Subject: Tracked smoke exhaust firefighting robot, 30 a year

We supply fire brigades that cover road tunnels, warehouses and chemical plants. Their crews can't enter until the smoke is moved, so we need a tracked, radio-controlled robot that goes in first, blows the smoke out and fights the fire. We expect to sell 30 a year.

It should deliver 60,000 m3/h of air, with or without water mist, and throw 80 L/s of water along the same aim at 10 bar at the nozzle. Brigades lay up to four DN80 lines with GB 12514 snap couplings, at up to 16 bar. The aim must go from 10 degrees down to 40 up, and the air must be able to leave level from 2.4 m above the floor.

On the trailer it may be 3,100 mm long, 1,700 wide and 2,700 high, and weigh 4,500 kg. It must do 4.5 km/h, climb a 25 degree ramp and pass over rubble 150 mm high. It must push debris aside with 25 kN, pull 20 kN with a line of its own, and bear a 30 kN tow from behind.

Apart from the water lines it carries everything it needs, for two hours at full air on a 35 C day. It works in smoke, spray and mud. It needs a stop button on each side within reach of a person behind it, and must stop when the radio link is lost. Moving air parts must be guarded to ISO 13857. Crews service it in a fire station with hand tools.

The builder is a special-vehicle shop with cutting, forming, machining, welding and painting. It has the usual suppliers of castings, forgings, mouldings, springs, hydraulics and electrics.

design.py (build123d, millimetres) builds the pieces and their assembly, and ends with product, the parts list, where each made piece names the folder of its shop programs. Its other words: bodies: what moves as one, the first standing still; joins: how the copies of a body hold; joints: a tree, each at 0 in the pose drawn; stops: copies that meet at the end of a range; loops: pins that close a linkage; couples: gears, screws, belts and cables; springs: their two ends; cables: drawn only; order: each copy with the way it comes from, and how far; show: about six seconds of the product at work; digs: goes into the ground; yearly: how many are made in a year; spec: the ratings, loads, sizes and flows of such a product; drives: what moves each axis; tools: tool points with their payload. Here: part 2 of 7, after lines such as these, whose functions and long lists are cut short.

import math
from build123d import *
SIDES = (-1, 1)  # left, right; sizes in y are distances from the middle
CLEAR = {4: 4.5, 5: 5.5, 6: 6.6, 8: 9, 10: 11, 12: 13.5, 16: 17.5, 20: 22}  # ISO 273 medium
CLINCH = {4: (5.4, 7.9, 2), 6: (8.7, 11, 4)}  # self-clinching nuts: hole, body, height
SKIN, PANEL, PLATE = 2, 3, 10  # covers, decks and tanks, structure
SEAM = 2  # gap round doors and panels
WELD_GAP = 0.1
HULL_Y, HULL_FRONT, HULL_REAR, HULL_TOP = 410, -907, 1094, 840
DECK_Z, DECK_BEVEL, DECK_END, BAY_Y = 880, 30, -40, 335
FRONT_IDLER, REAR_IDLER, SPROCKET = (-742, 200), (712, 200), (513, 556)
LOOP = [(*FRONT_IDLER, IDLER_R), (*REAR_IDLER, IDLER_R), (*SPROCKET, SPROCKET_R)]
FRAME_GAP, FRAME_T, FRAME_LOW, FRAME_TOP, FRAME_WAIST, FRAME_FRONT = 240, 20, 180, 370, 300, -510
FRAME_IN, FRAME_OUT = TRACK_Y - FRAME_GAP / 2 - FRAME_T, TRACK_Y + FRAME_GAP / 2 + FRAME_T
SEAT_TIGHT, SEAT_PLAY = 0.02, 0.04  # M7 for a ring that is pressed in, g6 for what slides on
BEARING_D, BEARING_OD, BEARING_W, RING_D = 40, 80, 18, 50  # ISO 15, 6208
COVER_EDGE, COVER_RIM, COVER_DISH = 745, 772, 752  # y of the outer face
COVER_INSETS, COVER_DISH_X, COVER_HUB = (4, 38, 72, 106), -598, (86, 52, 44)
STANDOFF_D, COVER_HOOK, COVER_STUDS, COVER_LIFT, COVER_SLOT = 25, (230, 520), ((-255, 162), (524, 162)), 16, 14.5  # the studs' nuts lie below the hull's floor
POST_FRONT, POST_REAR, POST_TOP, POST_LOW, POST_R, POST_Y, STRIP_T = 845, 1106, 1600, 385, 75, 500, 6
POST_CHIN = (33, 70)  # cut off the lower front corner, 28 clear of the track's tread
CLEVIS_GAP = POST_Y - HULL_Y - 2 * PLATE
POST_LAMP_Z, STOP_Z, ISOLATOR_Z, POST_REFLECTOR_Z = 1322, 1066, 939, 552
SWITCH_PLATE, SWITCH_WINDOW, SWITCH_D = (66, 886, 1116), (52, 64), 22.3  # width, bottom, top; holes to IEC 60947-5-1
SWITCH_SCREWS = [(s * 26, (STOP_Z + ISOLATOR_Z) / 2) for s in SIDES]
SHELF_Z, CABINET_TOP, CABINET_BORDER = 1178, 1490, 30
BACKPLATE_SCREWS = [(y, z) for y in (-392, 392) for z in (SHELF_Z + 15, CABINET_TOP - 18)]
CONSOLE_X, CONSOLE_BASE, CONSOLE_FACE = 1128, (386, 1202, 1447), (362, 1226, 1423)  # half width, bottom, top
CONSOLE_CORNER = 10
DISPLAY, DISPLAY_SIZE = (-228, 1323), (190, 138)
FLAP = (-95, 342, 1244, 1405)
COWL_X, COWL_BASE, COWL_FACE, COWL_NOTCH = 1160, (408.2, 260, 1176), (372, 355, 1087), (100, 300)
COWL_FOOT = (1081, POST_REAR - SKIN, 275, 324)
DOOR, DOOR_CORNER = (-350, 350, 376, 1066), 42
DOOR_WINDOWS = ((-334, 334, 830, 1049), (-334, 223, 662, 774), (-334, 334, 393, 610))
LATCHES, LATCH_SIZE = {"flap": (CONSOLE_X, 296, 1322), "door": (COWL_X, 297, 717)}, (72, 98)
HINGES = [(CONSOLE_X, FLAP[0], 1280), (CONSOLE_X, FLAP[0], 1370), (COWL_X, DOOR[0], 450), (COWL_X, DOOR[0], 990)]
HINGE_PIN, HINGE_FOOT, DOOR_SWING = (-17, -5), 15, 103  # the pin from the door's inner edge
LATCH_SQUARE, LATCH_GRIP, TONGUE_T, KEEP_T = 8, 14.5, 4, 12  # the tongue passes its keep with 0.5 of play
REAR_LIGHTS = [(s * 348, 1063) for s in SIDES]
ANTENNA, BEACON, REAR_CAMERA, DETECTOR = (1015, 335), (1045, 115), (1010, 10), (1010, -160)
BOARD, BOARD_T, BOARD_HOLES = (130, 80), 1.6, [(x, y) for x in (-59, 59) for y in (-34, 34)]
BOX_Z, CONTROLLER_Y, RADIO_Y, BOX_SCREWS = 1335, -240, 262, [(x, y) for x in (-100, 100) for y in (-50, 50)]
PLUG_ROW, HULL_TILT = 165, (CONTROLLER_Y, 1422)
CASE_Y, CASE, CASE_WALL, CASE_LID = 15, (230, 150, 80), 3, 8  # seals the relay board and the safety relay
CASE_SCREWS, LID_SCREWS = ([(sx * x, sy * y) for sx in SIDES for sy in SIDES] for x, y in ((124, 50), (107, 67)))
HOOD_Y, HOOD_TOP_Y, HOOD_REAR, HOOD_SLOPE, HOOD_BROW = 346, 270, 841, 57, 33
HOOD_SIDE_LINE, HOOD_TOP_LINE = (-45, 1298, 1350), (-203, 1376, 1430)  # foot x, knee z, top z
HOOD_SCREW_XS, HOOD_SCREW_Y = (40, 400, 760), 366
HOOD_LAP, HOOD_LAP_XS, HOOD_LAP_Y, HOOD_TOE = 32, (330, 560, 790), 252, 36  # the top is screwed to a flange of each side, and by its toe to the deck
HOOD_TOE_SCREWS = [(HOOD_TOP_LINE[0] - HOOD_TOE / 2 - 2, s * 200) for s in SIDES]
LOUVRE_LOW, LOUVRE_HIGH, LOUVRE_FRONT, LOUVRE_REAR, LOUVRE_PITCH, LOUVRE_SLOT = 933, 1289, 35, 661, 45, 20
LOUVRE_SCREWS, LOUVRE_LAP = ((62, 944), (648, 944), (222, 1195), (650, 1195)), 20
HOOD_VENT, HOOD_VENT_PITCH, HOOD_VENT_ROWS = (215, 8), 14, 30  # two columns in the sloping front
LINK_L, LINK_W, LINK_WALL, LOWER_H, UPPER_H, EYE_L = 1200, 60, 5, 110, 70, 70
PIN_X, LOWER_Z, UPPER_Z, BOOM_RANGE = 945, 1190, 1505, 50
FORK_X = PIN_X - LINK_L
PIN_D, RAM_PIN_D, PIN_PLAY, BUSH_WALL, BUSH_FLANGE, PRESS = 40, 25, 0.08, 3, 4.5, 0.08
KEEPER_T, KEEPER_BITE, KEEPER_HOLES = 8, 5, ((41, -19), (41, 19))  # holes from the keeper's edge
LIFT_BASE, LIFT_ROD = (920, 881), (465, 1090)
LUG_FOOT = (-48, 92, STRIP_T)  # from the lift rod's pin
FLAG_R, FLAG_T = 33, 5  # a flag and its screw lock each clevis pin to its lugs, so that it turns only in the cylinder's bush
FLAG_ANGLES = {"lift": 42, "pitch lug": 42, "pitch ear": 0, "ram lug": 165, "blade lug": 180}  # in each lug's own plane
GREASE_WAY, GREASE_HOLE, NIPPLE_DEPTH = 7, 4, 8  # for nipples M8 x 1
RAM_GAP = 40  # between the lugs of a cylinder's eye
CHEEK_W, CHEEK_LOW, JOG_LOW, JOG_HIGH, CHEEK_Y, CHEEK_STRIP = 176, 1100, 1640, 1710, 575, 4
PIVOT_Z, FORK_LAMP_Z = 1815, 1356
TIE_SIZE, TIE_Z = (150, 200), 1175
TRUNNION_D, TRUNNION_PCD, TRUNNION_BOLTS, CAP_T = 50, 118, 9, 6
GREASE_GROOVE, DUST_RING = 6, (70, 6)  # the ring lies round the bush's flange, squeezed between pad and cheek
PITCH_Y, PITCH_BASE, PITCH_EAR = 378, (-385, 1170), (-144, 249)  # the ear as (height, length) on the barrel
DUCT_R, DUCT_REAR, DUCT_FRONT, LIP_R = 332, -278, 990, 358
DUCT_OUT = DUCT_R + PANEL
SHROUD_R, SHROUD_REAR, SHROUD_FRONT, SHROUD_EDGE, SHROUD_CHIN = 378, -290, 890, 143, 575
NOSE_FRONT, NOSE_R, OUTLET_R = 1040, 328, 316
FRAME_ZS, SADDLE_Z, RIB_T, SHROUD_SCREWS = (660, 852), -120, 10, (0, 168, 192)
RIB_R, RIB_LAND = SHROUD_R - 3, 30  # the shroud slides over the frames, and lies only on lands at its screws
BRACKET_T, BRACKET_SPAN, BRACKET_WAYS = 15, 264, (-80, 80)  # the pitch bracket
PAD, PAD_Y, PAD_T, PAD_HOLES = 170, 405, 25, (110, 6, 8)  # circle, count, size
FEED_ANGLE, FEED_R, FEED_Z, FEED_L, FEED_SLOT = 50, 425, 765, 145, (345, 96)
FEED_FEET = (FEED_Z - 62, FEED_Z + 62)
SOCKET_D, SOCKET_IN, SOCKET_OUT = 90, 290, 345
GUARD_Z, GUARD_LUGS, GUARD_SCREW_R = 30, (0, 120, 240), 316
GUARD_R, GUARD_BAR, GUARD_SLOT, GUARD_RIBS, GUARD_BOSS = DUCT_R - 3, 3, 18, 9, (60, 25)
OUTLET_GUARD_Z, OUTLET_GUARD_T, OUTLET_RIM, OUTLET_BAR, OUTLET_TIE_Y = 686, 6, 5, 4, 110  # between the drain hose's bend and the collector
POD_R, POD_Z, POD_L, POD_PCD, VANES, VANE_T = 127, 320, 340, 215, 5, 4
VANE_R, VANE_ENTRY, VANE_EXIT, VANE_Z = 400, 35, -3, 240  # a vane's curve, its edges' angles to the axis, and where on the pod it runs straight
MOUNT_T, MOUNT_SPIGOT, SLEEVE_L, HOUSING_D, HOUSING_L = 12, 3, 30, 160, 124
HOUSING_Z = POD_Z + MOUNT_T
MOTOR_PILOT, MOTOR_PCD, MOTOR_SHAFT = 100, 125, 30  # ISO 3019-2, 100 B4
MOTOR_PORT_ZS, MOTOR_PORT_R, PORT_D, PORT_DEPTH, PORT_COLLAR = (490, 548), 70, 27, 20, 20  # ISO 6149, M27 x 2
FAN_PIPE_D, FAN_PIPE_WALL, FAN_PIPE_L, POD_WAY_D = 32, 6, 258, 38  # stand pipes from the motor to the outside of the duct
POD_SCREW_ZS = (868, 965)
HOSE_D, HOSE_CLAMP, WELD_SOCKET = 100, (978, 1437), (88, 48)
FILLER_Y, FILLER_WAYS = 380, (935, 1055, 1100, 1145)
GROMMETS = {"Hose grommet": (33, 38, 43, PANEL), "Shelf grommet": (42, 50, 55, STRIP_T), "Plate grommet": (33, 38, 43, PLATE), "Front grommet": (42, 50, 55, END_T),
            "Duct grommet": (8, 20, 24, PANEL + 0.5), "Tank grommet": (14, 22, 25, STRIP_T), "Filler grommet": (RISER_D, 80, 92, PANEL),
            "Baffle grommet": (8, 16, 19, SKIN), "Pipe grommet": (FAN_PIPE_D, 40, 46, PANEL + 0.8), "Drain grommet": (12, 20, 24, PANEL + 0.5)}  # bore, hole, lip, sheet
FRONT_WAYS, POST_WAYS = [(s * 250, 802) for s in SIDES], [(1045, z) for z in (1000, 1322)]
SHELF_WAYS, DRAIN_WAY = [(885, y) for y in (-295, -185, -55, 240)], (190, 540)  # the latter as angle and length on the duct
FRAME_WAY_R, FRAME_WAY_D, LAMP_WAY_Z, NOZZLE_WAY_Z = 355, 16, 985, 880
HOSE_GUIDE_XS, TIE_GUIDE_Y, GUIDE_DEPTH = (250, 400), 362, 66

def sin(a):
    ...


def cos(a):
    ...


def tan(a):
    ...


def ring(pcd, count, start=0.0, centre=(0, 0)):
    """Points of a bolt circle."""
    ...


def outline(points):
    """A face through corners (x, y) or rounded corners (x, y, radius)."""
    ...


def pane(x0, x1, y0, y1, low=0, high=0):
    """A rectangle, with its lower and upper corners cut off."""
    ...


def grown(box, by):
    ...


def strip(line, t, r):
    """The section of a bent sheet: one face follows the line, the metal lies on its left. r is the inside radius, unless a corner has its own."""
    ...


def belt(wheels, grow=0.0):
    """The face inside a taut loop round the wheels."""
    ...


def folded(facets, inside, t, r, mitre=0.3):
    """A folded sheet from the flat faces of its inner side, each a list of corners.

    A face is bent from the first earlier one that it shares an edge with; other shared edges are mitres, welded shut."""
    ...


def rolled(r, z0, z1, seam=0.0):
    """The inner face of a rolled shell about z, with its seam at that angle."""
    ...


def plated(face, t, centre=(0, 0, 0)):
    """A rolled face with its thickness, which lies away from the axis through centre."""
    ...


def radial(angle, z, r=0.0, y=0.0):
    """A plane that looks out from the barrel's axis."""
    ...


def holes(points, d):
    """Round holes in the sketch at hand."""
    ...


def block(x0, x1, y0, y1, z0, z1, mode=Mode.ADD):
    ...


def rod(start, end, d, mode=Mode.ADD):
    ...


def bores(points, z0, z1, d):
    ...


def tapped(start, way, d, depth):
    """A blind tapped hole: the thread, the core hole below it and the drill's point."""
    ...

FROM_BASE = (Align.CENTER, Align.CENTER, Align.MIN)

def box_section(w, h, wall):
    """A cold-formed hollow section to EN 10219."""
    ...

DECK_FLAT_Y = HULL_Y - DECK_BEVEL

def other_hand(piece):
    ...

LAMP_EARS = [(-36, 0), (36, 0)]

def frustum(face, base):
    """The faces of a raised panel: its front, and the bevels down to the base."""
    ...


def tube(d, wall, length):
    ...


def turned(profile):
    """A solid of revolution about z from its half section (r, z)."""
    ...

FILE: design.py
def cover_form(depth):
    """All that lies behind the track cover's outer face, or behind a face that deep in the sheet. z runs outward from the edge."""
    rim, dish, (edge, crest, brink, floor) = COVER_RIM - COVER_EDGE, COVER_DISH - COVER_EDGE, COVER_INSETS
    slip = lambda rise, run: depth * tan(math.degrees(math.atan2(rise, run)) / 2)
    outer, inner, skirt = slip(rim, crest - edge), slip(rim - dish, floor - brink), 20
    hollow = lambda inset, z: Pos(0, 0, z) * (belt(LOOP, -inset) & pane(COVER_DISH_X + inset - brink, 1000, 0, 1000)).face()
    with BuildPart() as form:
        loft([Pos(0, 0, -skirt - depth) * belt(LOOP, skirt * (crest - edge) / rim - edge - outer), Pos(0, 0, rim - depth) * belt(LOOP, -crest - outer)], ruled=True)
        loft([hollow(floor - inner, dish - depth), hollow(brink - inner, rim - depth)], ruled=True, mode=Mode.SUBTRACT)
        with Locations((*FRONT_IDLER, dish - depth)):
            Cone(COVER_HUB[1] + inner, COVER_HUB[0] + inner, rim - dish, align=FROM_BASE, mode=Mode.SUBTRACT)
        fillet(form.edges().filter_by_position(Axis.Z, rim - depth - 0.01, rim).filter_by(lambda e: e.bounding_box().size.Z < 0.01), 12 - depth)
        fillet(form.edges().filter_by_position(Axis.Z, dish - depth - 0.01, dish - depth + 0.01).filter_by(lambda e: e.bounding_box().size.Z < 0.01), 9 + depth)
    return form.part


def make_left_track_cover():
    with BuildPart() as part:
        add(cover_form(0))
        add(cover_form(PANEL), mode=Mode.SUBTRACT)
        extrude(belt(LOOP, -COVER_INSETS[0]), amount=40, both=True, mode=Mode.INTERSECT)
        bores([FRONT_IDLER], 0, 20, 2 * COVER_HUB[2])
    return part.part


def make_right_track_cover():
    return other_hand(make_left_track_cover())


def make_hub_grille():
    r = COVER_HUB[2]
    with BuildPart() as part:
        with BuildSketch():
            Circle(r + 8)
            for y in range(-36, 37, 9):
                with Locations((0, y)):
                    Rectangle(2 * round(math.sqrt(r * r - y * y)) - 6, 4, mode=Mode.SUBTRACT)
        extrude(amount=SKIN)
    return part.part


STANDOFF_L = COVER_DISH - PANEL - FRAME_IN - FRAME_T


def make_cover_standoff():
    with BuildPart() as part:
        Cylinder(STANDOFF_D / 2, STANDOFF_L, align=FROM_BASE)
        tapped((0, 0, 0), (0, 0, 1), 12, 24)
    return part.part


# ---------------------------------------------------------------- posts, cabinet and cowl

def keeper_screws(pin, d, angle):
    """Where the keeper of a pin is screwed on; it lies on the side that the angle points to."""
    reach = d / 2 - KEEPER_BITE
    return [(pin[0] + (reach + u) * cos(angle) - v * sin(angle), pin[1] + (reach + u) * sin(angle) + v * cos(angle)) for u, v in KEEPER_HOLES]


POST_PINS, FORK_PINS = [(PIN_X, LOWER_Z), (PIN_X, UPPER_Z)], [(FORK_X, LOWER_Z), (FORK_X, UPPER_Z)]
CLAMP_SCREWS = [(HOSE_CLAMP[0] + s * 84, HOSE_CLAMP[1]) for s in SIDES]


def post_plate(low, chin=None):
    foot = [(POST_FRONT, low + chin[1]), (POST_FRONT + chin[0], low)] if chin else [(POST_FRONT, low)]
    with BuildSketch() as plate:
        add(outline([*foot, (POST_REAR, low), (POST_REAR, POST_TOP, POST_R), (POST_FRONT, POST_TOP, POST_R)]))
        holes(POST_PINS, PIN_D)
        holes([LIFT_BASE], RAM_PIN_D)
    return plate.sketch


def make_inner_post_plate():
    with BuildPart() as part:
        with BuildSketch(Plane.XZ):
            add(post_plate(COWL_FOOT[3] + SEAM))
            holes(POST_WAYS, GROMMETS["Plate grommet"][1])
        extrude(amount=PLATE / 2, both=True)
    return part.part


def make_outer_post_plate():
    with BuildPart() as part:
        with BuildSketch(Plane.XZ):
            add(post_plate(POST_LOW, POST_CHIN))
            holes([p for pin in POST_PINS for p in keeper_screws(pin, PIN_D, 0)] + keeper_screws(LIFT_BASE, RAM_PIN_D, 0) + CLAMP_SCREWS, 8)
        extrude(amount=PLATE / 2, both=True)
    return part.part


def post_back(switches):
    with BuildPart() as part:
        with BuildSketch(Plane.XZ):
            add(strip([(POST_REAR, POST_LOW), (POST_REAR, POST_TOP), (PIN_X, POST_TOP)], STRIP_T, POST_R - STRIP_T))
        extrude(amount=CLEVIS_GAP / 2, both=True)
        with BuildSketch(Plane.YZ.offset(POST_REAR)):
            with Locations(*[(0, z) for z in switches]):
                RectangleRounded(*SWITCH_WINDOW, 8)
            with Locations(*SWITCH_SCREWS):
                Circle(2)
            with Locations(*[(0, POST_LAMP_Z + z) for z, _ in LAMP_EARS]):
                Circle(2)
            with Locations((0, POST_LAMP_Z)):
                Circle(6)
        extrude(amount=-STRIP_T, mode=Mode.SUBTRACT)
    return part.part


def make_left_post_back():
    return post_back([STOP_Z, ISOLATOR_Z])


def make_right_post_back():
    return post_back([STOP_Z])


def switch_plate(switches):
    """Its switches are fitted and wired outside the post."""
    width, low, high = SWITCH_PLATE
    with BuildPart() as part:
        with BuildSketch(Plane.YZ):
            with Locations((0, (low + high) / 2)):
                RectangleRounded(width, high - low, 6)
            holes([(0, z) for z in switches], SWITCH_D)
            with Locations(*[(0, z + SWITCH_D / 2) for z in switches]):
                Rectangle(3.2, 3.6, mode=Mode.SUBTRACT)  # against turning
            holes(SWITCH_SCREWS, CLEAR[4])
        extrude(amount=PANEL)
    return part.part


def make_left_switch_plate():
    return switch_plate([STOP_Z, ISOLATOR_Z])


def make_right_switch_plate():
    return switch_plate([STOP_Z])


def make_post_front():
    with BuildPart() as part:
        block(0, STRIP_T, -CLEVIS_GAP / 2, CLEVIS_GAP / 2, POST_LOW + POST_CHIN[1], LIFT_BASE[1] - 70)
    return part.part


def make_post_filler():
    # Closes the gap beside the hood and passes the boom's hoses
    with BuildPart() as part:
        with BuildSketch(Plane.YZ):
            add(pane(-HULL_Y, -HOOD_Y + 15, DECK_Z, SHELF_Z - STRIP_T))
            holes([(-FILLER_Y, z) for z in FILLER_WAYS], GROMMETS["Hose grommet"][1])
        extrude(amount=PANEL / 2, both=True)
    return part.part


def make_cabinet_shelf():
    # Parts the electrics from the engine bay
    with BuildPart() as part:
        with BuildSketch():
            add(pane(POST_FRONT, POST_REAR - PANEL, -HULL_Y, HULL_Y))
            holes(SHELF_WAYS, GROMMETS["Shelf grommet"][1])
        extrude(amount=-STRIP_T)
    return part.part


def make_cabinet_frame():
    edge = (-HULL_Y, HULL_Y, SHELF_Z, CABINET_TOP - PANEL)
    with BuildPart() as part:
        with BuildSketch(Plane.YZ):
            add(pane(*edge))
            add(pane(*grown(edge, -CABINET_BORDER), 10, 10), mode=Mode.SUBTRACT)
            holes(BACKPLATE_SCREWS, 6)
        extrude(amount=STRIP_T)
    return part.part


ROOF_UNITS, ROOF_FEET = [BEACON, REAR_CAMERA, DETECTOR], [(-30, 0), (30, 0)]
ROOF_SCREWS = [(x + dx, y + dy) for x, y in ROOF_UNITS for dx, dy in ROOF_FEET]
ANTENNAS = [(ANTENNA[0], s * ANTENNA[1]) for s in SIDES]


def make_cabinet_skin():
    half, low, high = CONSOLE_FACE
    with BuildPart() as part:
        with BuildSketch(Plane.XZ):
            add(strip([(POST_REAR, SHELF_Z), (POST_REAR, CABINET_TOP), (POST_FRONT, CABINET_TOP)], PANEL, 12))
        extrude(amount=HULL_Y, both=True)
        extrude(Plane.YZ.offset(POST_REAR) * pane(-half, half, low, high, CONSOLE_CORNER, CONSOLE_CORNER), amount=-PANEL, mode=Mode.SUBTRACT)
        for points, d in ((ROOF_SCREWS, CLEAR[5]), (ROOF_UNITS, 14), (ANTENNAS, CLEAR[16])):
            bores(points, CABINET_TOP - PANEL, CABINET_TOP, d)
    return part.part


def upright(x, half, low, high, corner=0):
    cut = [(corner - half, low), (half - corner, low), (half, low + corner), (half, high - corner), (half - corner, high), (corner - half, high), (-half, high - corner),
           (-half, low + corner)]
    return [(x, y, z) for y, z in (cut if corner else cut[::2])]


DISPLAY_SCREWS = [(sx * (DISPLAY_SIZE[0] / 2 - 8), sy * (DISPLAY_SIZE[1] / 2 - 8)) for sx in SIDES for sy in SIDES]
LATCH_SCREWS = [(0, s * (LATCH_SIZE[1] / 2 - 8)) for s in SIDES]


def make_console():
    spread = (CONSOLE_BASE[0] - CONSOLE_FACE[0]) * (1 - tan(22.5))
    face, base = upright(CONSOLE_X - SKIN, *CONSOLE_FACE, CONSOLE_CORNER), upright(POST_REAR, *CONSOLE_BASE, CONSOLE_CORNER + spread)
    with BuildPart() as part:
        add(folded(frustum(face, base), (POST_REAR, 0, DISPLAY[1]), SKIN, SKIN))
        with BuildSketch(Plane.YZ.offset(CONSOLE_X)):
            add(pane(*grown(FLAP, SEAM)))
            with Locations(DISPLAY):
                Rectangle(DISPLAY_SIZE[0] - 32, DISPLAY_SIZE[1] - 32)
                with Locations(*DISPLAY_SCREWS):
                    Circle(CLEAR[4] / 2)
        extrude(amount=-SKIN, mode=Mode.SUBTRACT)
    return part.part


def latch_cutout(name):
    with Locations(LATCHES[name][1:]):
        Rectangle(LATCH_SIZE[0] - 14, LATCH_SIZE[1] - 30, mode=Mode.SUBTRACT)
        holes(LATCH_SCREWS, CLEAR[4])


def make_console_flap():
    with BuildPart() as part:
        with BuildSketch(Plane.YZ):
            add(pane(*FLAP))
            latch_cutout("flap")
        extrude(amount=-SKIN)
    return part.part


def make_cowl():
    face, base = upright(COWL_X - SKIN, *COWL_FACE), upright(POST_REAR - SKIN, *COWL_BASE)
    facets, (half, top) = frustum(face, base), COWL_NOTCH
    rise = (top - base[0][2]) / (face[0][2] - base[0][2])
    notch_x = base[0][0] + rise * (face[0][0] - base[0][0])
    facets[2] = [face[0], face[1], base[1], (base[0][0], half, base[0][2]), (notch_x, half - 22, top), (notch_x, 22 - half, top),
        (base[0][0], -half, base[0][2]), base[0]]
    with BuildPart() as part:
        add(folded(facets[::2], (POST_REAR, 0, 700), SKIN, SKIN))
        with BuildSketch(Plane.YZ.offset(COWL_X)):
            add(pane(*grown(DOOR, SEAM), DOOR_CORNER + 1, DOOR_CORNER + 1))
            with Locations(*REAR_LIGHTS):
                Circle(CLEAR[12] / 2)
        extrude(amount=-SKIN, mode=Mode.SUBTRACT)
    return part.part


COWL_RUN = Vector(POST_REAR - COWL_X, COWL_BASE[0] - COWL_FACE[0])


def make_cowl_cheek():
    with BuildPart() as part:
        with BuildSketch(Plane.XZ):
            add(outline([(0, COWL_FACE[1]), (COWL_RUN.length, COWL_BASE[1]), (COWL_RUN.length, COWL_BASE[2]), (0, COWL_FACE[2])]))
        extrude(amount=SKIN / 2, both=True)
    return part.part


def make_cowl_foot():
    """Ties the cheek's lower end to the hull."""
    with BuildPart() as part:
        extrude(Plane.XZ * pane(*COWL_FOOT), amount=SKIN / 2, both=True)
    return part.part


def make_rear_door():
    corner = DOOR_CORNER - 9
    with BuildPart() as part:
        with BuildSketch(Plane.YZ):
            add(pane(*DOOR, DOOR_CORNER, DOOR_CORNER))
            for window, corners in zip(DOOR_WINDOWS, ((0, corner), (0, 0), (corner, 0))):
                add(pane(*window, *corners), mode=Mode.SUBTRACT)
            latch_cutout("door")
        extrude(amount=-SKIN)
    return part.part


def make_door_grille():
    pitch, slot, columns, (_, y, z) = 10, 7, 3, LATCHES["door"]
    with BuildPart() as part:
        with BuildSketch(Plane.YZ):
            add(pane(*grown(DOOR, -8), DOOR_CORNER - 5, DOOR_CORNER - 5))
            add(pane(y - 48, DOOR[1], z - 66, z + 66), mode=Mode.SUBTRACT)
            for _, edge, height in HINGES[2:]:
                add(pane(edge, edge + HINGE_FOOT + 1, height - 14, height + 14), mode=Mode.SUBTRACT)
            for y0, y1, z0, z1 in DOOR_WINDOWS:
                y0, y1, z0, z1 = y0 + 3, y1 - 3, max(z0, DOOR[2] + 40), min(z1, DOOR[3] - 40)
                with Locations(((y0 + y1) / 2, (z0 + z1) / 2)):
                    with GridLocations((y1 - y0) / columns, pitch, columns, (z1 - z0) // pitch):
                        Rectangle((y1 - y0) / columns - 3, slot, mode=Mode.SUBTRACT)
        extrude(amount=-SKIN)
    return part.part


def make_latch_tongue():
    # Turns behind the door stop's keep
    with BuildPart() as part:
        with BuildSketch():
            add(outline([(-12, -11, 6), (63, -11, 6), (63, 11, 6), (-12, 11, 6)]))
            Rectangle(LATCH_SQUARE + 0.3, LATCH_SQUARE + 0.3, mode=Mode.SUBTRACT)
        extrude(amount=-TONGUE_T)
    return part.part


def make_door_stop():
    # Inside the frame: a stop for the door, and above it the keep for the tongue
    with BuildPart() as part:
        with BuildSketch():
            add(outline([(-7, -50), (16, -50), (16, 20), (4, 20), (4, -30), (-7, -30)]))
        extrude(amount=-KEEP_T)
    return part.part


def make_backplate():
    # Carries controller, radio, the relay board's case and the hull's inclinometer
    with BuildPart() as part:
        with BuildSketch(Plane.YZ):
            add(pane(-HULL_Y + 2, HULL_Y - 2, SHELF_Z, CABINET_TOP - 2, 8, 8))
            holes(BACKPLATE_SCREWS, CLEAR[6])
            holes([(y + u, BOX_Z + v) for y in (CONTROLLER_Y, RADIO_Y) for u, v in BOX_SCREWS], CLEAR[5])
            holes([(CASE_Y + u, BOX_Z + v) for u, v in CASE_SCREWS], CLEAR[5])
            holes([(HULL_TILT[0] + u, HULL_TILT[1] + v) for u, v in TILT_SCREWS], 5)
        extrude(amount=-PANEL)
    return part.part


def make_relay_board():
    with BuildPart() as part:
        with BuildSketch():
            Rectangle(*BOARD)
            holes(BOARD_HOLES, 3.2)
        extrude(amount=BOARD_T)
    return part.part


# ---------------------------------------------------------------- hood

def hood_line(line, y):
    foot, knee, top = line
    knee_x = foot + (knee - DECK_Z) / tan(HOOD_SLOPE)
    return [(foot, y, DECK_Z), (knee_x, y, knee), (knee_x + (top - knee) / tan(HOOD_BROW), y, top), (HOOD_REAR, y, top)]


HOOD_INSIDE, HOOD_ROOF_Z = (500, 0, 800), HOOD_TOP_LINE[2]
HOOD_LAP_SCREWS = [(x, s * HOOD_LAP_Y) for s in SIDES for x in HOOD_LAP_XS]


def make_hood_top():
    """The roof and the sloping front. With its bevels it comes off alone, up its own slope, so that it passes the lowered boom."""
    left, right = hood_line(HOOD_TOP_LINE, -HOOD_TOP_Y), hood_line(HOOD_TOP_LINE, HOOD_TOP_Y)
    facets, toe = [[left[k], left[k - 1], right[k - 1], right[k]] for k in (3, 2, 1)], HOOD_TOP_LINE[0] - HOOD_TOE
    facets.append([left[0], right[0], (toe, HOOD_TOP_Y - HOOD_TOE, DECK_Z), (toe, HOOD_TOE - HOOD_TOP_Y, DECK_Z)])
    with BuildPart() as part:
        add(folded(facets, HOOD_INSIDE, SKIN, SKIN))
        bores(HOOD_LAP_SCREWS, HOOD_ROOF_Z, HOOD_ROOF_Z + SKIN, CLEAR[6])
        bores(HOOD_TOE_SCREWS, DECK_Z, DECK_Z + SKIN, CLEAR[6])
        with BuildSketch(Plane((Vector(*left[0]) + Vector(*right[1])) / 2, (0, -1, 0), (-sin(HOOD_SLOPE), 0, cos(HOOD_SLOPE)))):
            with GridLocations(HOOD_VENT[0] + 20, HOOD_VENT_PITCH, 2, HOOD_VENT_ROWS):
                Rectangle(*HOOD_VENT)
        extrude(amount=SKIN, mode=Mode.SUBTRACT)
    return part.part


def bevel_corners(s):
    """The inner face of the bevel between the hood's front and a side."""
    side, top = hood_line(HOOD_SIDE_LINE, s * HOOD_Y), hood_line(HOOD_TOP_LINE, s * (HOOD_TOP_Y + WELD_GAP))
    return [Vector(*top[0]), Vector(*top[1]), *(Vector(*side[k]) - Vector(SEAM / 2, 0, 0) for k in (1, 0))]


def bevel_plane(s):
    foot, knee, _, corner = bevel_corners(s)
    return Plane(foot, knee - foot, (knee - foot).cross(corner - foot)).offset(s * SKIN / 2)


def make_hood_bevel():
    with BuildPart() as part:
        with BuildSketch():
            add(outline([tuple(bevel_plane(-1).to_local_coords(p))[:2] for p in bevel_corners(-1)]))
        extrude(amount=SKIN / 2, both=True)
    return part.part


def louvre_outline(grow):
    front = LOUVRE_FRONT - grow * (1 + cos(HOOD_SLOPE)) / sin(HOOD_SLOPE)
    rear, low, high = LOUVRE_REAR + grow, LOUVRE_LOW - grow, LOUVRE_HIGH + grow
    return outline([(front, low), (rear, low), (rear, high - 24), (rear - 24, high), (front + (high - low) / tan(HOOD_SLOPE), high)])


def make_left_hood_side():
    foot, knee, _ = HOOD_TOP_LINE
    side, top = hood_line(HOOD_SIDE_LINE, -HOOD_Y), hood_line((foot + 2 * SKIN, knee, HOOD_ROOF_Z - SKIN), -HOOD_TOP_Y - SEAM / 2)
    side[0] = (side[0][0] + SKIN / tan(HOOD_SLOPE), -HOOD_Y, DECK_Z + SKIN)
    corner = (HOOD_REAR, -HOOD_Y, DECK_Z + SKIN)
    lap = [top[3], top[2], *((x, HOOD_LAP - HOOD_TOP_Y, HOOD_ROOF_Z - SKIN) for x in (top[2][0] + 2 * HOOD_LAP, HOOD_REAR))]
    with BuildPart() as part:
        add(folded([[*side, corner], *([side[k], side[k - 1], top[k - 1], top[k]] for k in (3, 2)), lap], HOOD_INSIDE, SKIN, SKIN))
        bores([(x, -HOOD_LAP_Y) for x in HOOD_LAP_XS], HOOD_ROOF_Z - SKIN, HOOD_ROOF_Z, CLINCH[6][0])
        block(side[0][0] + 25, HOOD_REAR, -HOOD_Y, -HOOD_Y - SKIN, DECK_Z, DECK_Z + 12, Mode.SUBTRACT)
        with BuildSketch(Plane.YZ.offset(side[0][0] + 28)):
            add(strip([(-DECK_FLAT_Y + 2, DECK_Z), (-HOOD_Y, DECK_Z), (-HOOD_Y, DECK_Z + 12)], SKIN, SKIN))
        extrude(amount=HOOD_REAR - side[0][0] - 28)
        bores([(x, -HOOD_SCREW_Y) for x in HOOD_SCREW_XS], DECK_Z, DECK_Z + SKIN, CLEAR[6])
        extrude(Plane.XZ.offset(HOOD_Y) * louvre_outline(SEAM), amount=SKIN, dir=(0, -1, 0), mode=Mode.SUBTRACT)
    return part.part


def make_right_hood_side():
    return other_hand(make_left_hood_side())


def make_louvre_panel():
    low, high, rear = LOUVRE_LOW + 23, LOUVRE_HIGH - 21, LOUVRE_REAR - 22
    with BuildPart() as part:
        with BuildSketch(Plane.XZ):
            add(louvre_outline(0))
            for x in range(LOUVRE_FRONT + 45, rear - 40, LOUVRE_PITCH):
                tops = [(min(u + (high - low) / tan(HOOD_SLOPE), rear), min(high, low + (rear - u) * tan(HOOD_SLOPE))) for u in (x + LOUVRE_SLOT, x)]
                add(outline([(x, low), (x + LOUVRE_SLOT, low), *tops]), mode=Mode.SUBTRACT)
            holes(LOUVRE_SCREWS, CLEAR[4])
        extrude(amount=SKIN / 2, both=True)
    return part.part


def make_louvre_screen():
    pitch, slot, tie, border = 12, 10, 200, LOUVRE_LAP + 5
    with BuildPart() as part:
        with BuildSketch(Plane.XZ):
            add(louvre_outline(-LOUVRE_LAP - 1))
            for z in range(LOUVRE_LOW + border, LOUVRE_HIGH - border - slot, pitch):
                front = round(LOUVRE_FRONT + border / sin(HOOD_SLOPE) + (z + slot - LOUVRE_LOW) / tan(HOOD_SLOPE))
                rear = LOUVRE_REAR - border - max(0, z + slot + 24 + border - LOUVRE_HIGH)
                ties = [x for x in (LOUVRE_REAR - 2 * tie, LOUVRE_REAR - tie) if x > front + 20]
                for x0, x1 in zip([front, *(x + SKIN for x in ties)], [*ties, rear]):
                    add(pane(x0, x1, z, z + slot), mode=Mode.SUBTRACT)
        extrude(amount=SKIN / 2, both=True)
    return part.part


def make_louvre_frame():
    # Behind the hood's side; with a panel off, the engine is reached through it
    with BuildPart() as part:
        with BuildSketch(Plane.XZ):
            add(louvre_outline(14))
            add(louvre_outline(-LOUVRE_LAP), mode=Mode.SUBTRACT)
            holes(LOUVRE_SCREWS, CLINCH[4][0])
        extrude(amount=SKIN / 2, both=True)
    return part.part


# ---------------------------------------------------------------- boom and fork

TILT_SCREWS = [(-22, 0), (22, 0)]  # an inclinometer's


def link_tube(depth):
    with BuildPart() as part:
        extrude(Plane.YZ * box_section(LINK_W, depth, LINK_WALL), amount=LINK_L / 2 - EYE_L, both=True)
    return part.part


def make_lower_link():
    with BuildPart() as part:
        add(link_tube(LOWER_H))
        for x, z in TILT_SCREWS:
            rod((x, 0, z), (x, -LINK_W, z), 5, Mode.SUBTRACT)
    return part.part


def make_upper_link():
    return link_tube(UPPER_H)


def make_hose_guide():
    # On the inner side of the right lower link, and behind the fork's tie
    with BuildPart() as part:
        with BuildSketch(Plane.YZ):
            add(strip([(0, 45), (-GUIDE_DEPTH, 45), (-GUIDE_DEPTH, -45), (0, -45)], PANEL, PANEL))
        extrude(amount=15, both=True)
    return part.part


def link_eye(depth):
    with BuildPart() as part:
        with BuildSketch():
            add(outline([(EYE_L, -depth / 2), (EYE_L, depth / 2), (-depth / 2, depth / 2, depth / 2), (-depth / 2, -depth / 2, depth / 2)]))
            holes([(0, 0)], PIN_D + 2 * BUSH_WALL)
        extrude(amount=LINK_W / 2, both=True)
        chamfer(part.edges().filter_by(GeomType.CIRCLE).filter_by(lambda e: e.radius < PIN_D / 2 + BUSH_WALL + 1), 0.8)
    return part.part


def make_lower_eye():
    return link_eye(LOWER_H)


def make_upper_eye():
    return link_eye(UPPER_H)


def flanged_bush(d, length):
    """To ISO 4379. The flange stands on z = 0."""
    r, seat, flange = d / 2 + PRESS / 4, d / 2 + BUSH_WALL + PRESS / 2, d / 2 + 10
    return turned([(r, 1 - length), (r + 1, -length), (seat - 0.5, -length), (seat, 2 - length), (seat, 0), (flange, 0), (flange, BUSH_FLANGE - 0.5),
        (flange - 0.5, BUSH_FLANGE), (r + 1, BUSH_FLANGE), (r, BUSH_FLANGE - 1)])


def make_link_bush():
    return flanged_bush(PIN_D, LINK_W / 2 - 3)


def make_trunnion_bush():
    # A groove round its outside leads the grease from the pad's way to its hole
    seat = TRUNNION_D + 2 * BUSH_WALL
    with BuildPart() as part:
        add(flanged_bush(TRUNNION_D, PAD_T))
        add(collar(seat - 2, seat + 2, -(PAD_T + GREASE_GROOVE) / 2, -(PAD_T - GREASE_GROOVE) / 2), mode=Mode.SUBTRACT)
        rod((0, 0, -PAD_T / 2), (seat, 0, -PAD_T / 2), GREASE_HOLE, Mode.SUBTRACT)
    return part.part


PIN_L, PIN_HEAD, PIN_COLLAR = POST_Y - HULL_Y, 16, 7.5


def grease_way(top, middle, d):
    """Down a pin's axis from a nipple in its head, and out at the middle of its eye."""
    r, floor = GREASE_WAY / 2, middle - 5
    bores([(0, 0)], top - NIPPLE_DEPTH, top, 8)
    add(turned([(0, floor), (r, floor + r / tan(59)), (r, top), (0, top)]), mode=Mode.SUBTRACT)
    rod((0, 0, middle), (d, 0, middle), GREASE_HOLE, Mode.SUBTRACT)

def kept_pin(d):
    """A headed pin with a slot for a keeper to DIN 15058, and a grease way to the middle of its eye."""
    r, head = (d - PIN_PLAY) / 2, d / 2 + PIN_COLLAR
    with BuildPart() as part:
        add(turned([(0, -PIN_L), (r - 1, -PIN_L), (r, 2 - PIN_L), (r, 0), (head, 0), (head, PIN_HEAD - 1), (head - 1, PIN_HEAD), (0, PIN_HEAD)]))
        block(d / 2 - KEEPER_BITE, d, -d, d, -0.3, KEEPER_T + 0.3, Mode.SUBTRACT)
        grease_way(PIN_HEAD, -PIN_L / 2, d)
    return part.part


def make_boom_pin():
    return kept_pin(PIN_D)


def make_lift_pin():
    return kept_pin(RAM_PIN_D)


def make_pin_keeper():
    with BuildPart() as part:
        with BuildSketch():
            add(outline([(0, -26), (24, -32), (55, -32, 8), (55, 32, 8), (24, 32), (0, 26)]))
            holes(KEEPER_HOLES, CLEAR[8])
        extrude(amount=KEEPER_T)
    return part.part


CLEVIS_W, CLEVIS_HEAD, CLIP_GROOVE, CLIP_T = RAM_GAP + 2 * PLATE, 32, 23.9, 1.2  # DIN 471, 25 x 1.2


def make_clevis_pin():
    r, groove = (RAM_PIN_D - PIN_PLAY) / 2, -CLEVIS_W - 0.5
    with BuildPart() as part:
        add(turned([(0, groove - 6), (r - 1, groove - 6), (r, groove - 4.5), (r, groove - 1.3), (CLIP_GROOVE / 2, groove - 1.3), (CLIP_GROOVE / 2, groove), (r, groove),
            (r, 0), (CLEVIS_HEAD / 2, 0), (CLEVIS_HEAD / 2, FLAG_T - 1), (CLEVIS_HEAD / 2 - 1, FLAG_T), (0, FLAG_T)]))
        grease_way(FLAG_T, -CLEVIS_W / 2, RAM_PIN_D)
    return part.part


def lug(points, taps, d=RAM_PIN_D):
    with BuildPart() as part:
        with BuildSketch(Plane.XZ):
            add(outline(points))
            holes([(0, 0)], d)
            holes(taps, 8)
        extrude(amount=PLATE / 2, both=True)
    return part.part


def flag_screw(name):
    return ring(2 * FLAG_R, 1, FLAG_ANGLES[name])


LUG_TOP = LOWER_Z - LOWER_H / 2 - LIFT_ROD[1] - LUG_FOOT[2]


def make_lift_lug():
    return lug([(LUG_FOOT[0] + 6, LUG_TOP), (-24, -48, 24), (LUG_FOOT[1] - 12, LUG_TOP)], flag_screw("lift"))


def make_lug_foot():
    with BuildPart() as part:
        block(*LUG_FOOT[:2], -LINK_W / 2, LINK_W / 2, LUG_TOP, LUG_TOP + LUG_FOOT[2])
    return part.part


def make_pin_flag():
    """Welded round the head of a clevis pin, which it keeps from turning."""
    with BuildPart() as part:
        with BuildSketch():
            add(belt([(0, 0, 21), (FLAG_R, 0, 10)]))
            holes([(0, 0)], CLEVIS_HEAD + 2 * WELD_GAP)
            holes([(FLAG_R, 0)], CLEAR[8])
        extrude(amount=FLAG_T)
    return part.part


def cheek_outline(low, corner=0):
    """A cheek plate about the trunnion."""
    half, foot = CHEEK_W / 2, low - PIVOT_Z
    with BuildSketch() as plate:
        add(outline([(-half, foot), *([(half - corner, foot), (half, foot + corner)] if corner else [(half, foot)]), (half, half, half), (-half, half, half)]))
        holes([(0, z - PIVOT_Z) for _, z in FORK_PINS], PIN_D)
        holes([(0, 0)], TRUNNION_D)
    return plate.sketch


def make_inner_cheek():
    with BuildPart() as part:
        with BuildSketch(Plane.XZ):
            add(cheek_outline(TIE_Z - TIE_SIZE[1] / 2 - 8))
            holes([(0, FORK_LAMP_Z - PIVOT_Z)], GROMMETS["Plate grommet"][1])  # way for the lamp's lead
        extrude(amount=PLATE / 2, both=True)
    return part.part


CHEEK_LINE = [(-POST_Y, CHEEK_LOW), (-POST_Y, JOG_LOW), (-CHEEK_Y, JOG_HIGH), (-CHEEK_Y, PIVOT_Z + CHEEK_W / 2)]
TRUNNION_SCREWS = ring(TRUNNION_PCD, TRUNNION_BOLTS)


def make_left_outer_cheek():
    with BuildPart() as part:
        with BuildSketch(Plane.YZ):
            add(strip([(y, z - PIVOT_Z) for y, z in CHEEK_LINE[::-1]], PLATE, 12))
        extrude(amount=CHEEK_W / 2, both=True)
        with BuildSketch(Plane.XZ):
            add(cheek_outline(CHEEK_LOW, 42))
            holes([p for _, z in FORK_PINS for p in keeper_screws((0, z - PIVOT_Z), PIN_D, 180)], 8)
            holes(TRUNNION_SCREWS, 10)
            holes([(0, FORK_LAMP_Z - PIVOT_Z + z) for z, _ in LAMP_EARS], 4)
            holes([(0, FORK_LAMP_Z - PIVOT_Z)], 12)
        extrude(amount=CHEEK_Y, mode=Mode.INTERSECT)
    return part.part


def make_right_outer_cheek():
    return other_hand(make_left_outer_cheek())


def make_cheek_hood():
    half, foot = CHEEK_W / 2, JOG_HIGH + 12 - PIVOT_Z
    with BuildPart() as part:
        with BuildSketch(Plane.XZ):
            with BuildLine():
                Polyline((-half, 0), (-half, foot), (CHEEK_STRIP - half, foot), (CHEEK_STRIP - half, 0))
                Polyline((half, 0), (half, foot), (half - CHEEK_STRIP, foot), (half - CHEEK_STRIP, 0))
                for r in (half, half - CHEEK_STRIP):
                    CenterArc((0, 0), r, 0, 180)
            make_face()
        extrude(amount=(CHEEK_Y - HULL_Y) / 2 - PLATE, both=True)
    return part.part


def make_cheek_front():
    inner, top = -HULL_Y - PLATE, JOG_HIGH + 12
    with BuildPart() as part:
        with BuildSketch(Plane.YZ):
            add(pane(-CHEEK_Y + PLATE, inner, CHEEK_LOW, top))
            add(strip(CHEEK_LINE[::-1], PLATE + WELD_GAP, 12), mode=Mode.SUBTRACT)
            add(outline([(-CHEEK_Y, CHEEK_LOW), (-POST_Y + 5, CHEEK_LOW), (-POST_Y + 5, JOG_LOW + 2), (-CHEEK_Y, JOG_HIGH + 6)]), mode=Mode.SUBTRACT)
        extrude(amount=CHEEK_STRIP / 2, both=True)
    return part.part


TIE_FRONT = FORK_X - TIE_SIZE[0] / 2


def make_fork_tie():
    with BuildPart() as part:
        extrude(Plane.XZ * box_section(*TIE_SIZE, 8), amount=HULL_Y, both=True)
        for y, z in ROOF_FEET:
            rod((-TIE_SIZE[0], y, z), (0, y, z), 5, Mode.SUBTRACT)
    return part.part


def make_pitch_lug():
    reach = TIE_FRONT - PITCH_BASE[0]
    return lug([(reach, -48), (reach, 48), (-26, 20, 22), (-26, -20, 22)], flag_screw("pitch lug"))


TRUNNION_L = CHEEK_Y - PAD_Y + PAD_T


def make_trunnion():
    # Held by the cap, and runs in the barrel's bush; a groove spreads the grease round it
    r, middle = (TRUNNION_D - PIN_PLAY) / 2, PAD_T / 2 - TRUNNION_L
    with BuildPart() as part:
        add(turned([(0, -TRUNNION_L), (r - 1.5, -TRUNNION_L), (r, 3 - TRUNNION_L), (r, -1), (r - 1, 0), (0, 0)]))
        add(collar(TRUNNION_D - 2, TRUNNION_D, middle - GREASE_HOLE / 2, middle + GREASE_HOLE / 2), mode=Mode.SUBTRACT)
        tapped((0, 0, 0), (0, 0, -1), 10, 20)
    return part.part


def make_trunnion_cap():
    with BuildPart() as part:
        with BuildSketch():
            Circle(CHEEK_W / 2 - 2)
            holes([*TRUNNION_SCREWS, (0, 0)], CLEAR[10])
        extrude(amount=CAP_T)
    return part.part


# ---------------------------------------------------------------- barrel

def pierce(face, plane, d):
    """The rolled face less a round hole, on the side that the plane looks to."""
    return face - Solid.make_cylinder(d / 2, 500, plane)


FEED_ANGLES = [s * FEED_ANGLE for s in SIDES]


def make_duct():
    # Each hole in its wall is filled by a socket, a screw or a grommet, so that no finger gets past the guard
    face = rolled(DUCT_R, DUCT_REAR, DUCT_FRONT, 20)
    for angle in FEED_ANGLES:
        face = pierce(face, radial(angle, FEED_Z), SOCKET_D + 2 * WELD_GAP)
        for z in FEED_FEET:
            face = pierce(face, radial(angle, z), CLEAR[10])
    face = pierce(face, radial(-90, NOZZLE_WAY_Z), GROMMETS["Duct grommet"][1])
    face = pierce(face, radial(*DRAIN_WAY), GROMMETS["Drain grommet"][1])
    for z in MOTOR_PORT_ZS:
        face = pierce(face, radial(180, z), GROMMETS["Pipe grommet"][1])
    with BuildPart() as part:
        add(plated(face, PANEL))
    return part.part


def washer(bore, d, t, bolts=(), bolt_d=0):
    with BuildPart() as part:
        with BuildSketch():
            Circle(d / 2)
            holes([(0, 0)], bore)
            if bolts:
                holes(bolts, bolt_d)
        extrude(amount=t)
    return part.part


def make_duct_lip():
    return washer(2 * DUCT_R, 2 * LIP_R, PLATE)


def sector(span):
    """Covers the barrel over that angle about its top."""
    return outline([(0, 0), *((600 * cos(k * span / 4), 600 * sin(k * span / 4)) for k in range(-2, 3))])


def rib(span, screws):
    """A frame between the duct and the shroud, over that angle."""
    with BuildPart() as part:
        with BuildSketch():
            Circle(RIB_R)
            for angle in screws:
                add(Rot(Z=angle) * pane(DUCT_OUT, 400, -RIB_LAND / 2, RIB_LAND / 2))
            Circle(SHROUD_R - WELD_GAP, mode=Mode.INTERSECT)
            holes([(0, 0)], 2 * (DUCT_OUT + WELD_GAP))
            if span == 360:
                holes(ring(2 * FRAME_WAY_R, 2, 90), FRAME_WAY_D)
            else:
                add(sector(span), mode=Mode.INTERSECT)
        extrude(amount=RIB_T / 2, both=True)
        for angle in screws:
            tapped((SHROUD_R * cos(angle), SHROUD_R * sin(angle), 0), (-cos(angle), -sin(angle), 0), 5, 14)
    return part.part


def make_duct_frame():
    return rib(360, SHROUD_SCREWS)


def make_shroud_saddle():
    return rib(90, SHROUD_SCREWS[:1])


SHROUD_FIXINGS = [(a, z) for z in FRAME_ZS for a in SHROUD_SCREWS] + [(0, SADDLE_Z)]


def make_shroud():
    chin = SHROUD_CHIN - SHROUD_R
    scoop = outline([(-500, SHROUD_REAR - 1), (SHROUD_EDGE + 36, SHROUD_REAR - 1), (SHROUD_EDGE, SHROUD_REAR + 42), (SHROUD_EDGE, chin - SHROUD_EDGE, 220),
        (-500, chin + 500)])
    face = rolled(SHROUD_R, SHROUD_REAR, SHROUD_FRONT, 180) - extrude(Plane.XZ * scoop, 500, both=True)
    for angle in FEED_ANGLES:
        face -= extrude(radial(angle, FEED_SLOT[0]) * outline([(0, -FEED_SLOT[1] / 2, 8), (600, -FEED_SLOT[1] / 2), (600, FEED_SLOT[1] / 2),
            (0, FEED_SLOT[1] / 2, 8)]), 500)
    for angle, z in SHROUD_FIXINGS + [(s * 90, POD_SCREW_ZS[0]) for s in SIDES]:
        face = pierce(face, radial(angle, z), CLEAR[5])
    with BuildPart() as part:
        add(plated(face, SKIN))
    return part.part


NOSE_L = NOSE_FRONT - SHROUD_FRONT
NOSE_LINE = [(OUTLET_R, 0), (NOSE_R, 0, 8), (SHROUD_R, NOSE_L - SKIN)]  # the inside, back from the front
NOSE_LEAN = math.degrees(math.atan2(SHROUD_R - NOSE_R, NOSE_L - SKIN))


def nose_screw(side, depth=0.0, at=POD_SCREW_ZS[1]):
    """On the inside of the nose, looking inward."""
    z = NOSE_FRONT - SKIN - at
    return Plane((0, side * (NOSE_R + z * tan(NOSE_LEAN)), z), (1, 0, 0), (0, -side * cos(NOSE_LEAN), sin(NOSE_LEAN))).offset(depth)


def make_nose():
    with BuildPart() as part:
        with BuildSketch(Plane.XZ):
            add(strip(NOSE_LINE[::-1], SKIN, 8))
        revolve(axis=Axis.Z)
        for s in SIDES:
            add(Solid.make_cylinder(CLEAR[5] / 2, 10, nose_screw(s, -5)), mode=Mode.SUBTRACT)
            add(Solid.make_cylinder(8, 10, nose_screw(s, -5, LAMP_WAY_Z)), mode=Mode.SUBTRACT)
    return part.part


POD_ROWS = [(806, 24, 371, 20, 381), (892, 66, 366, 30, 440), (1032, 62, 320, 30, 408)]  # z; half height and y of the root, of the crest
POD_LAMP_Y, POD_LAMP, POD_SET_Z = 372, (44, 30), 1015
NOSE_PLACE = Location((0, 0, NOSE_FRONT - SKIN), (180, 0, 0))
POD_SCREW_PLACES = [Plane(radial(90, POD_SCREW_ZS[0], SHROUD_R).location * Rot(X=180)), Plane(NOSE_PLACE * nose_screw(-1).location)]  # on the inside of shroud and nose


def pod_form():
    with BuildPart() as form:
        for z, root, root_y, crest, crest_y in POD_ROWS:
            with BuildSketch(Plane.XY.offset(z)):
                add(outline([(-root, root_y), (root, root_y), (crest, crest_y), (-crest, crest_y)]))
        loft(ruled=True)
    return form.part


def pod_seat():
    """Shroud and nose, the pockets behind the pod's wall, and the way for the lamp's lead"""
    skin = SKIN / cos(NOSE_LEAN) + 0.1
    with BuildPart() as seat:
        add(turned([(0, 790), (SHROUD_R + skin, 790), (SHROUD_R + skin, SHROUD_FRONT), (NOSE_R + skin, NOSE_FRONT - SKIN), (0, NOSE_FRONT - SKIN)]))
        for z0, z1, half, top in ((880, 954, 46, 418), (980, 996, 40, 404)):
            section = Plane.XY.offset(z0) * outline([(-half, NOSE_R), (half, NOSE_R), (half - 20, top, 8), (20 - half, top, 8)])
            pocket = Solid.extrude(section.face(), (0, 0, z1 - z0))
            add(pocket.fillet(3, [edge for edge in pocket.edges().filter_by(Plane.XY) if edge.center().Y > NOSE_R + 1]))
        block(-8, 8, NOSE_R, POD_LAMP_Y, LAMP_WAY_Z, POD_ROWS[-1][0] - POD_LAMP[1])
    return seat.part


def make_lamp_pod():
    with BuildPart() as part:
        add(pod_form())
        add(pod_seat(), mode=Mode.SUBTRACT)
        bores([(0, POD_LAMP_Y)], POD_ROWS[-1][0] - POD_LAMP[1], NOSE_FRONT, POD_LAMP[0])
        for place in POD_SCREW_PLACES:
            tapped(place.origin, -place.z_dir, 5, 15)
        rod((0, POD_LAMP_Y, POD_SET_Z), (0, 450, POD_SET_Z), 5, Mode.SUBTRACT)  # set screw for the lamp
    return part.part


def make_trunnion_pad():
    with BuildPart() as part:
        with BuildSketch():
            Rectangle(PAD, PAD)
            holes([(0, 0)], TRUNNION_D + 2 * BUSH_WALL)
            holes(ring(*PAD_HOLES[:2]), PAD_HOLES[2])
        extrude(amount=-PAD_T)
        for start, d in ((0, GREASE_WAY), (PAD / 2 - NIPPLE_DEPTH, 8)):  # from a nipple in its forward edge
            rod((0, start, -PAD_T / 2), (0, PAD / 2, -PAD_T / 2), d, Mode.SUBTRACT)
    return part.part


def on_duct(points, t):
    """A plate across the barrel that is cut to sit on the duct."""
    with BuildPart() as part:
        with BuildSketch():
            add(outline(points))
            holes([(0, 0)], 2 * (DUCT_OUT + WELD_GAP))
        extrude(amount=t / 2, both=True)
    return part.part


def make_pad_saddle():
    return on_duct([(-PAD / 2 - 12, 300), (PAD / 2 + 12, 300), (PAD / 2 - 8, PAD_Y - PAD_T), (8 - PAD / 2, PAD_Y - PAD_T)], PLATE)


PAD_WEB_X, TILT_Y = PAD / 2 - 18, 356


def make_pad_web():
    with BuildPart() as part:
        block(PAD_WEB_X, PAD_WEB_X + STRIP_T, math.ceil(math.sqrt(DUCT_OUT**2 - PAD_WEB_X**2)), PAD_Y - PAD_T, 18 - PAD / 2, PAD / 2 - 18)
        for z, _ in TILT_SCREWS:
            rod((0, TILT_Y, z), (PAD, TILT_Y, z), 5, Mode.SUBTRACT)
    return part.part


EAR_REACH = 36
BRACKET_FACE, EAR_ANGLE = PITCH_EAR[1] + EAR_REACH, math.degrees(math.atan2(PITCH_Y, PITCH_EAR[0]))


def make_pitch_bracket():
    # One frame over the duct's back carries the ears of both cylinders; the fan's hoses pass between its ends
    x, y = PITCH_EAR[0], PITCH_Y + CLEVIS_W / 2
    with BuildPart() as part:
        with BuildSketch():
            Circle(RIB_R)
            add(sector(BRACKET_SPAN), mode=Mode.INTERSECT)
            add(pane(x - 38, x + 37, -y, y))
            holes([(0, 0)], 2 * (DUCT_OUT + WELD_GAP))
            holes([(FRAME_WAY_R * cos(a), FRAME_WAY_R * sin(a)) for a in BRACKET_WAYS], FRAME_WAY_D)
        extrude(amount=BRACKET_T)
    return part.part


def make_pitch_stringer():
    # Takes a cylinder's thrust along the duct, from the bracket to the next frame
    start, end = BRACKET_FACE + BRACKET_T, FRAME_ZS[0] - RIB_T / 2
    with BuildPart() as part:
        with BuildSketch(Plane.XZ):
            add(outline([(DUCT_OUT, start), (RIB_R + 35, start), (RIB_R + 35, start + 4), (RIB_R, start + 20, 15), (RIB_R, end), (DUCT_OUT, end)]))
        extrude(amount=BRACKET_T / 2, both=True)
    return part.part


def make_pitch_ear():
    return lug([(-34, EAR_REACH), (-26, -26, 22), (48, -26, 20), (48, 14, 10), (34, EAR_REACH)], flag_screw("pitch ear"))


def make_guard_lug():
    with BuildPart() as part:
        with BuildSketch():
            add(outline([(GUARD_SCREW_R - 13, -16, 6), (DUCT_R + 1, -41), (DUCT_R + 1, 41), (GUARD_SCREW_R - 13, 16, 6)]))
            Circle(DUCT_R, mode=Mode.INTERSECT)
            holes([(GUARD_SCREW_R, 0)], 8)
        extrude(amount=RIB_T)
    return part.part


GUARD_SCREWS = [(GUARD_SCREW_R * cos(a), GUARD_SCREW_R * sin(a)) for a in GUARD_LUGS]


def make_fan_guard():
    with BuildPart() as part:
        with BuildSketch():
            for r in range(GUARD_R, GUARD_BOSS[0] // 2 + GUARD_SLOT, -GUARD_BAR - GUARD_SLOT):
                add(Face(Wire.make_circle(r), [Wire.make_circle(r - GUARD_BAR)]))
            Circle(GUARD_BOSS[0] / 2 + 4)
            for start, inner in ((0, 0), (180 / GUARD_RIBS, GUARD_R - 8 * (GUARD_BAR + GUARD_SLOT) - 1)):
                with PolarLocations(0, GUARD_RIBS, start):
                    add(pane(inner, GUARD_R - 1, -3, 3))
            with Locations(*GUARD_SCREWS):
                Circle(12)
            holes(GUARD_SCREWS, CLEAR[8])
        extrude(amount=-PANEL)
    return part.part


def make_guard_boss():
    with BuildPart() as part:
        rod((0, 0, 0), (0, 0, -GUARD_BOSS[1]), GUARD_BOSS[0])
    return part.part


def make_guard_rib():
    # On edge, they stiffen the guard against a hand
    root, depth = GUARD_BOSS[0] / 2, GUARD_BOSS[1]
    with BuildPart() as part:
        with BuildSketch(Plane.XZ):
            add(outline([(root, 0), (root, -depth), (GUARD_SCREW_R - 60, -depth), (GUARD_SCREW_R - 12, -10), (GUARD_SCREW_R - 12, 0)]))
        extrude(amount=VANE_T / 2, both=True)
    return part.part


def make_outlet_guard():
    # Keeps an arm in the outlet from the impeller; ISO 13857 asks 120 for slots of up to 20
    r = DUCT_R - WELD_GAP
    with BuildPart() as part:
        with BuildSketch():
            Circle(r)
            with BuildSketch(mode=Mode.SUBTRACT):
                Circle(r - OUTLET_RIM)
                with GridLocations(GUARD_SLOT + OUTLET_BAR, 1, 29, 1):
                    Rectangle(OUTLET_BAR, 2 * r, mode=Mode.SUBTRACT)
                with Locations((0, -OUTLET_TIE_Y), (0, OUTLET_TIE_Y)):
                    Rectangle(2 * r, OUTLET_BAR, mode=Mode.SUBTRACT)
        extrude(amount=OUTLET_GUARD_T)
    return part.part


def make_fan_pod():
    # Holds the fan's cartridge in the middle of the duct
    face = rolled(POD_R, 0, POD_L, 36)
    for z in MOTOR_PORT_ZS:
        face = pierce(face, radial(180, z - POD_Z), POD_WAY_D)
    with BuildPart() as part:
        add(plated(face, PANEL))
    return part.part


def make_fan_pipe():
    # With its ends welded on, it is screwed into the motor from outside the duct, once the cartridge is in
    return tube(FAN_PIPE_D, FAN_PIPE_WALL, FAN_PIPE_L)


def make_guide_vane():
    # Rolled to meet the impeller's swirl, which it turns into pressure; its ends are cut to pod and duct
    centre = Vector(0, (VANE_R * (1 + cos(VANE_ENTRY)) + VANE_T) / 2, VANE_Z)
    edge = centre - Vector(0, cos(VANE_EXIT), sin(VANE_EXIT)) * VANE_R
    face = Face.revolve(Edge.make_line(edge, edge + (DUCT_R, 0, 0)), VANE_ENTRY - VANE_EXIT, Axis(centre, (1, 0, 0)))
    with BuildSketch() as span:
        Circle(DUCT_R - WELD_GAP)
        with Locations((0, VANE_T)):
            Circle(DUCT_R - WELD_GAP, mode=Mode.INTERSECT)
        SlotCenterPoint((0, VANE_T / 2), (0, VANE_T), 2 * (POD_R + PANEL + WELD_GAP), mode=Mode.SUBTRACT)
    with BuildPart() as part:
        add(plated(face & Solid.extrude(span.face(), (0, 0, POD_L)), VANE_T, centre))
    return part.part


POD_SCREWS, MOTOR_SCREWS = ring(POD_PCD, 6), ring(MOTOR_PCD, 4, 45)
SEAL_D = 68


def make_pod_ring():
    # Centres the bearing housing in the pod
    return washer(HOUSING_D + 0.5, 2 * (POD_R - WELD_GAP), MOUNT_T, POD_SCREWS, 10)


def make_fan_mount():
    # Its spigot enters the bearing's seat, and centres the seal on the shaft
    r, spigot, seal, top = POD_R - 2, (BEARING_OD - SEAT_TIGHT - SEAT_PLAY) / 2, SEAL_D / 2, MOUNT_T + MOUNT_SPIGOT
    with BuildPart() as part:
        add(turned([(seal, 0), (r, 0), (r, MOUNT_T), (spigot, MOUNT_T), (spigot, top - 0.5), (spigot - 0.5, top), (seal + 1, top), (seal, top - 1)]))
        bores(POD_SCREWS + MOTOR_SCREWS, 0, MOUNT_T, CLEAR[10])
    return part.part


FAN_BEARING_ZS = [HOUSING_Z + MOUNT_SPIGOT + k * (BEARING_W + SLEEVE_L) for k in (0, 1)]
COLLAR_Z, MOTOR_Z = FAN_BEARING_ZS[1] + BEARING_W, HOUSING_Z + HOUSING_L
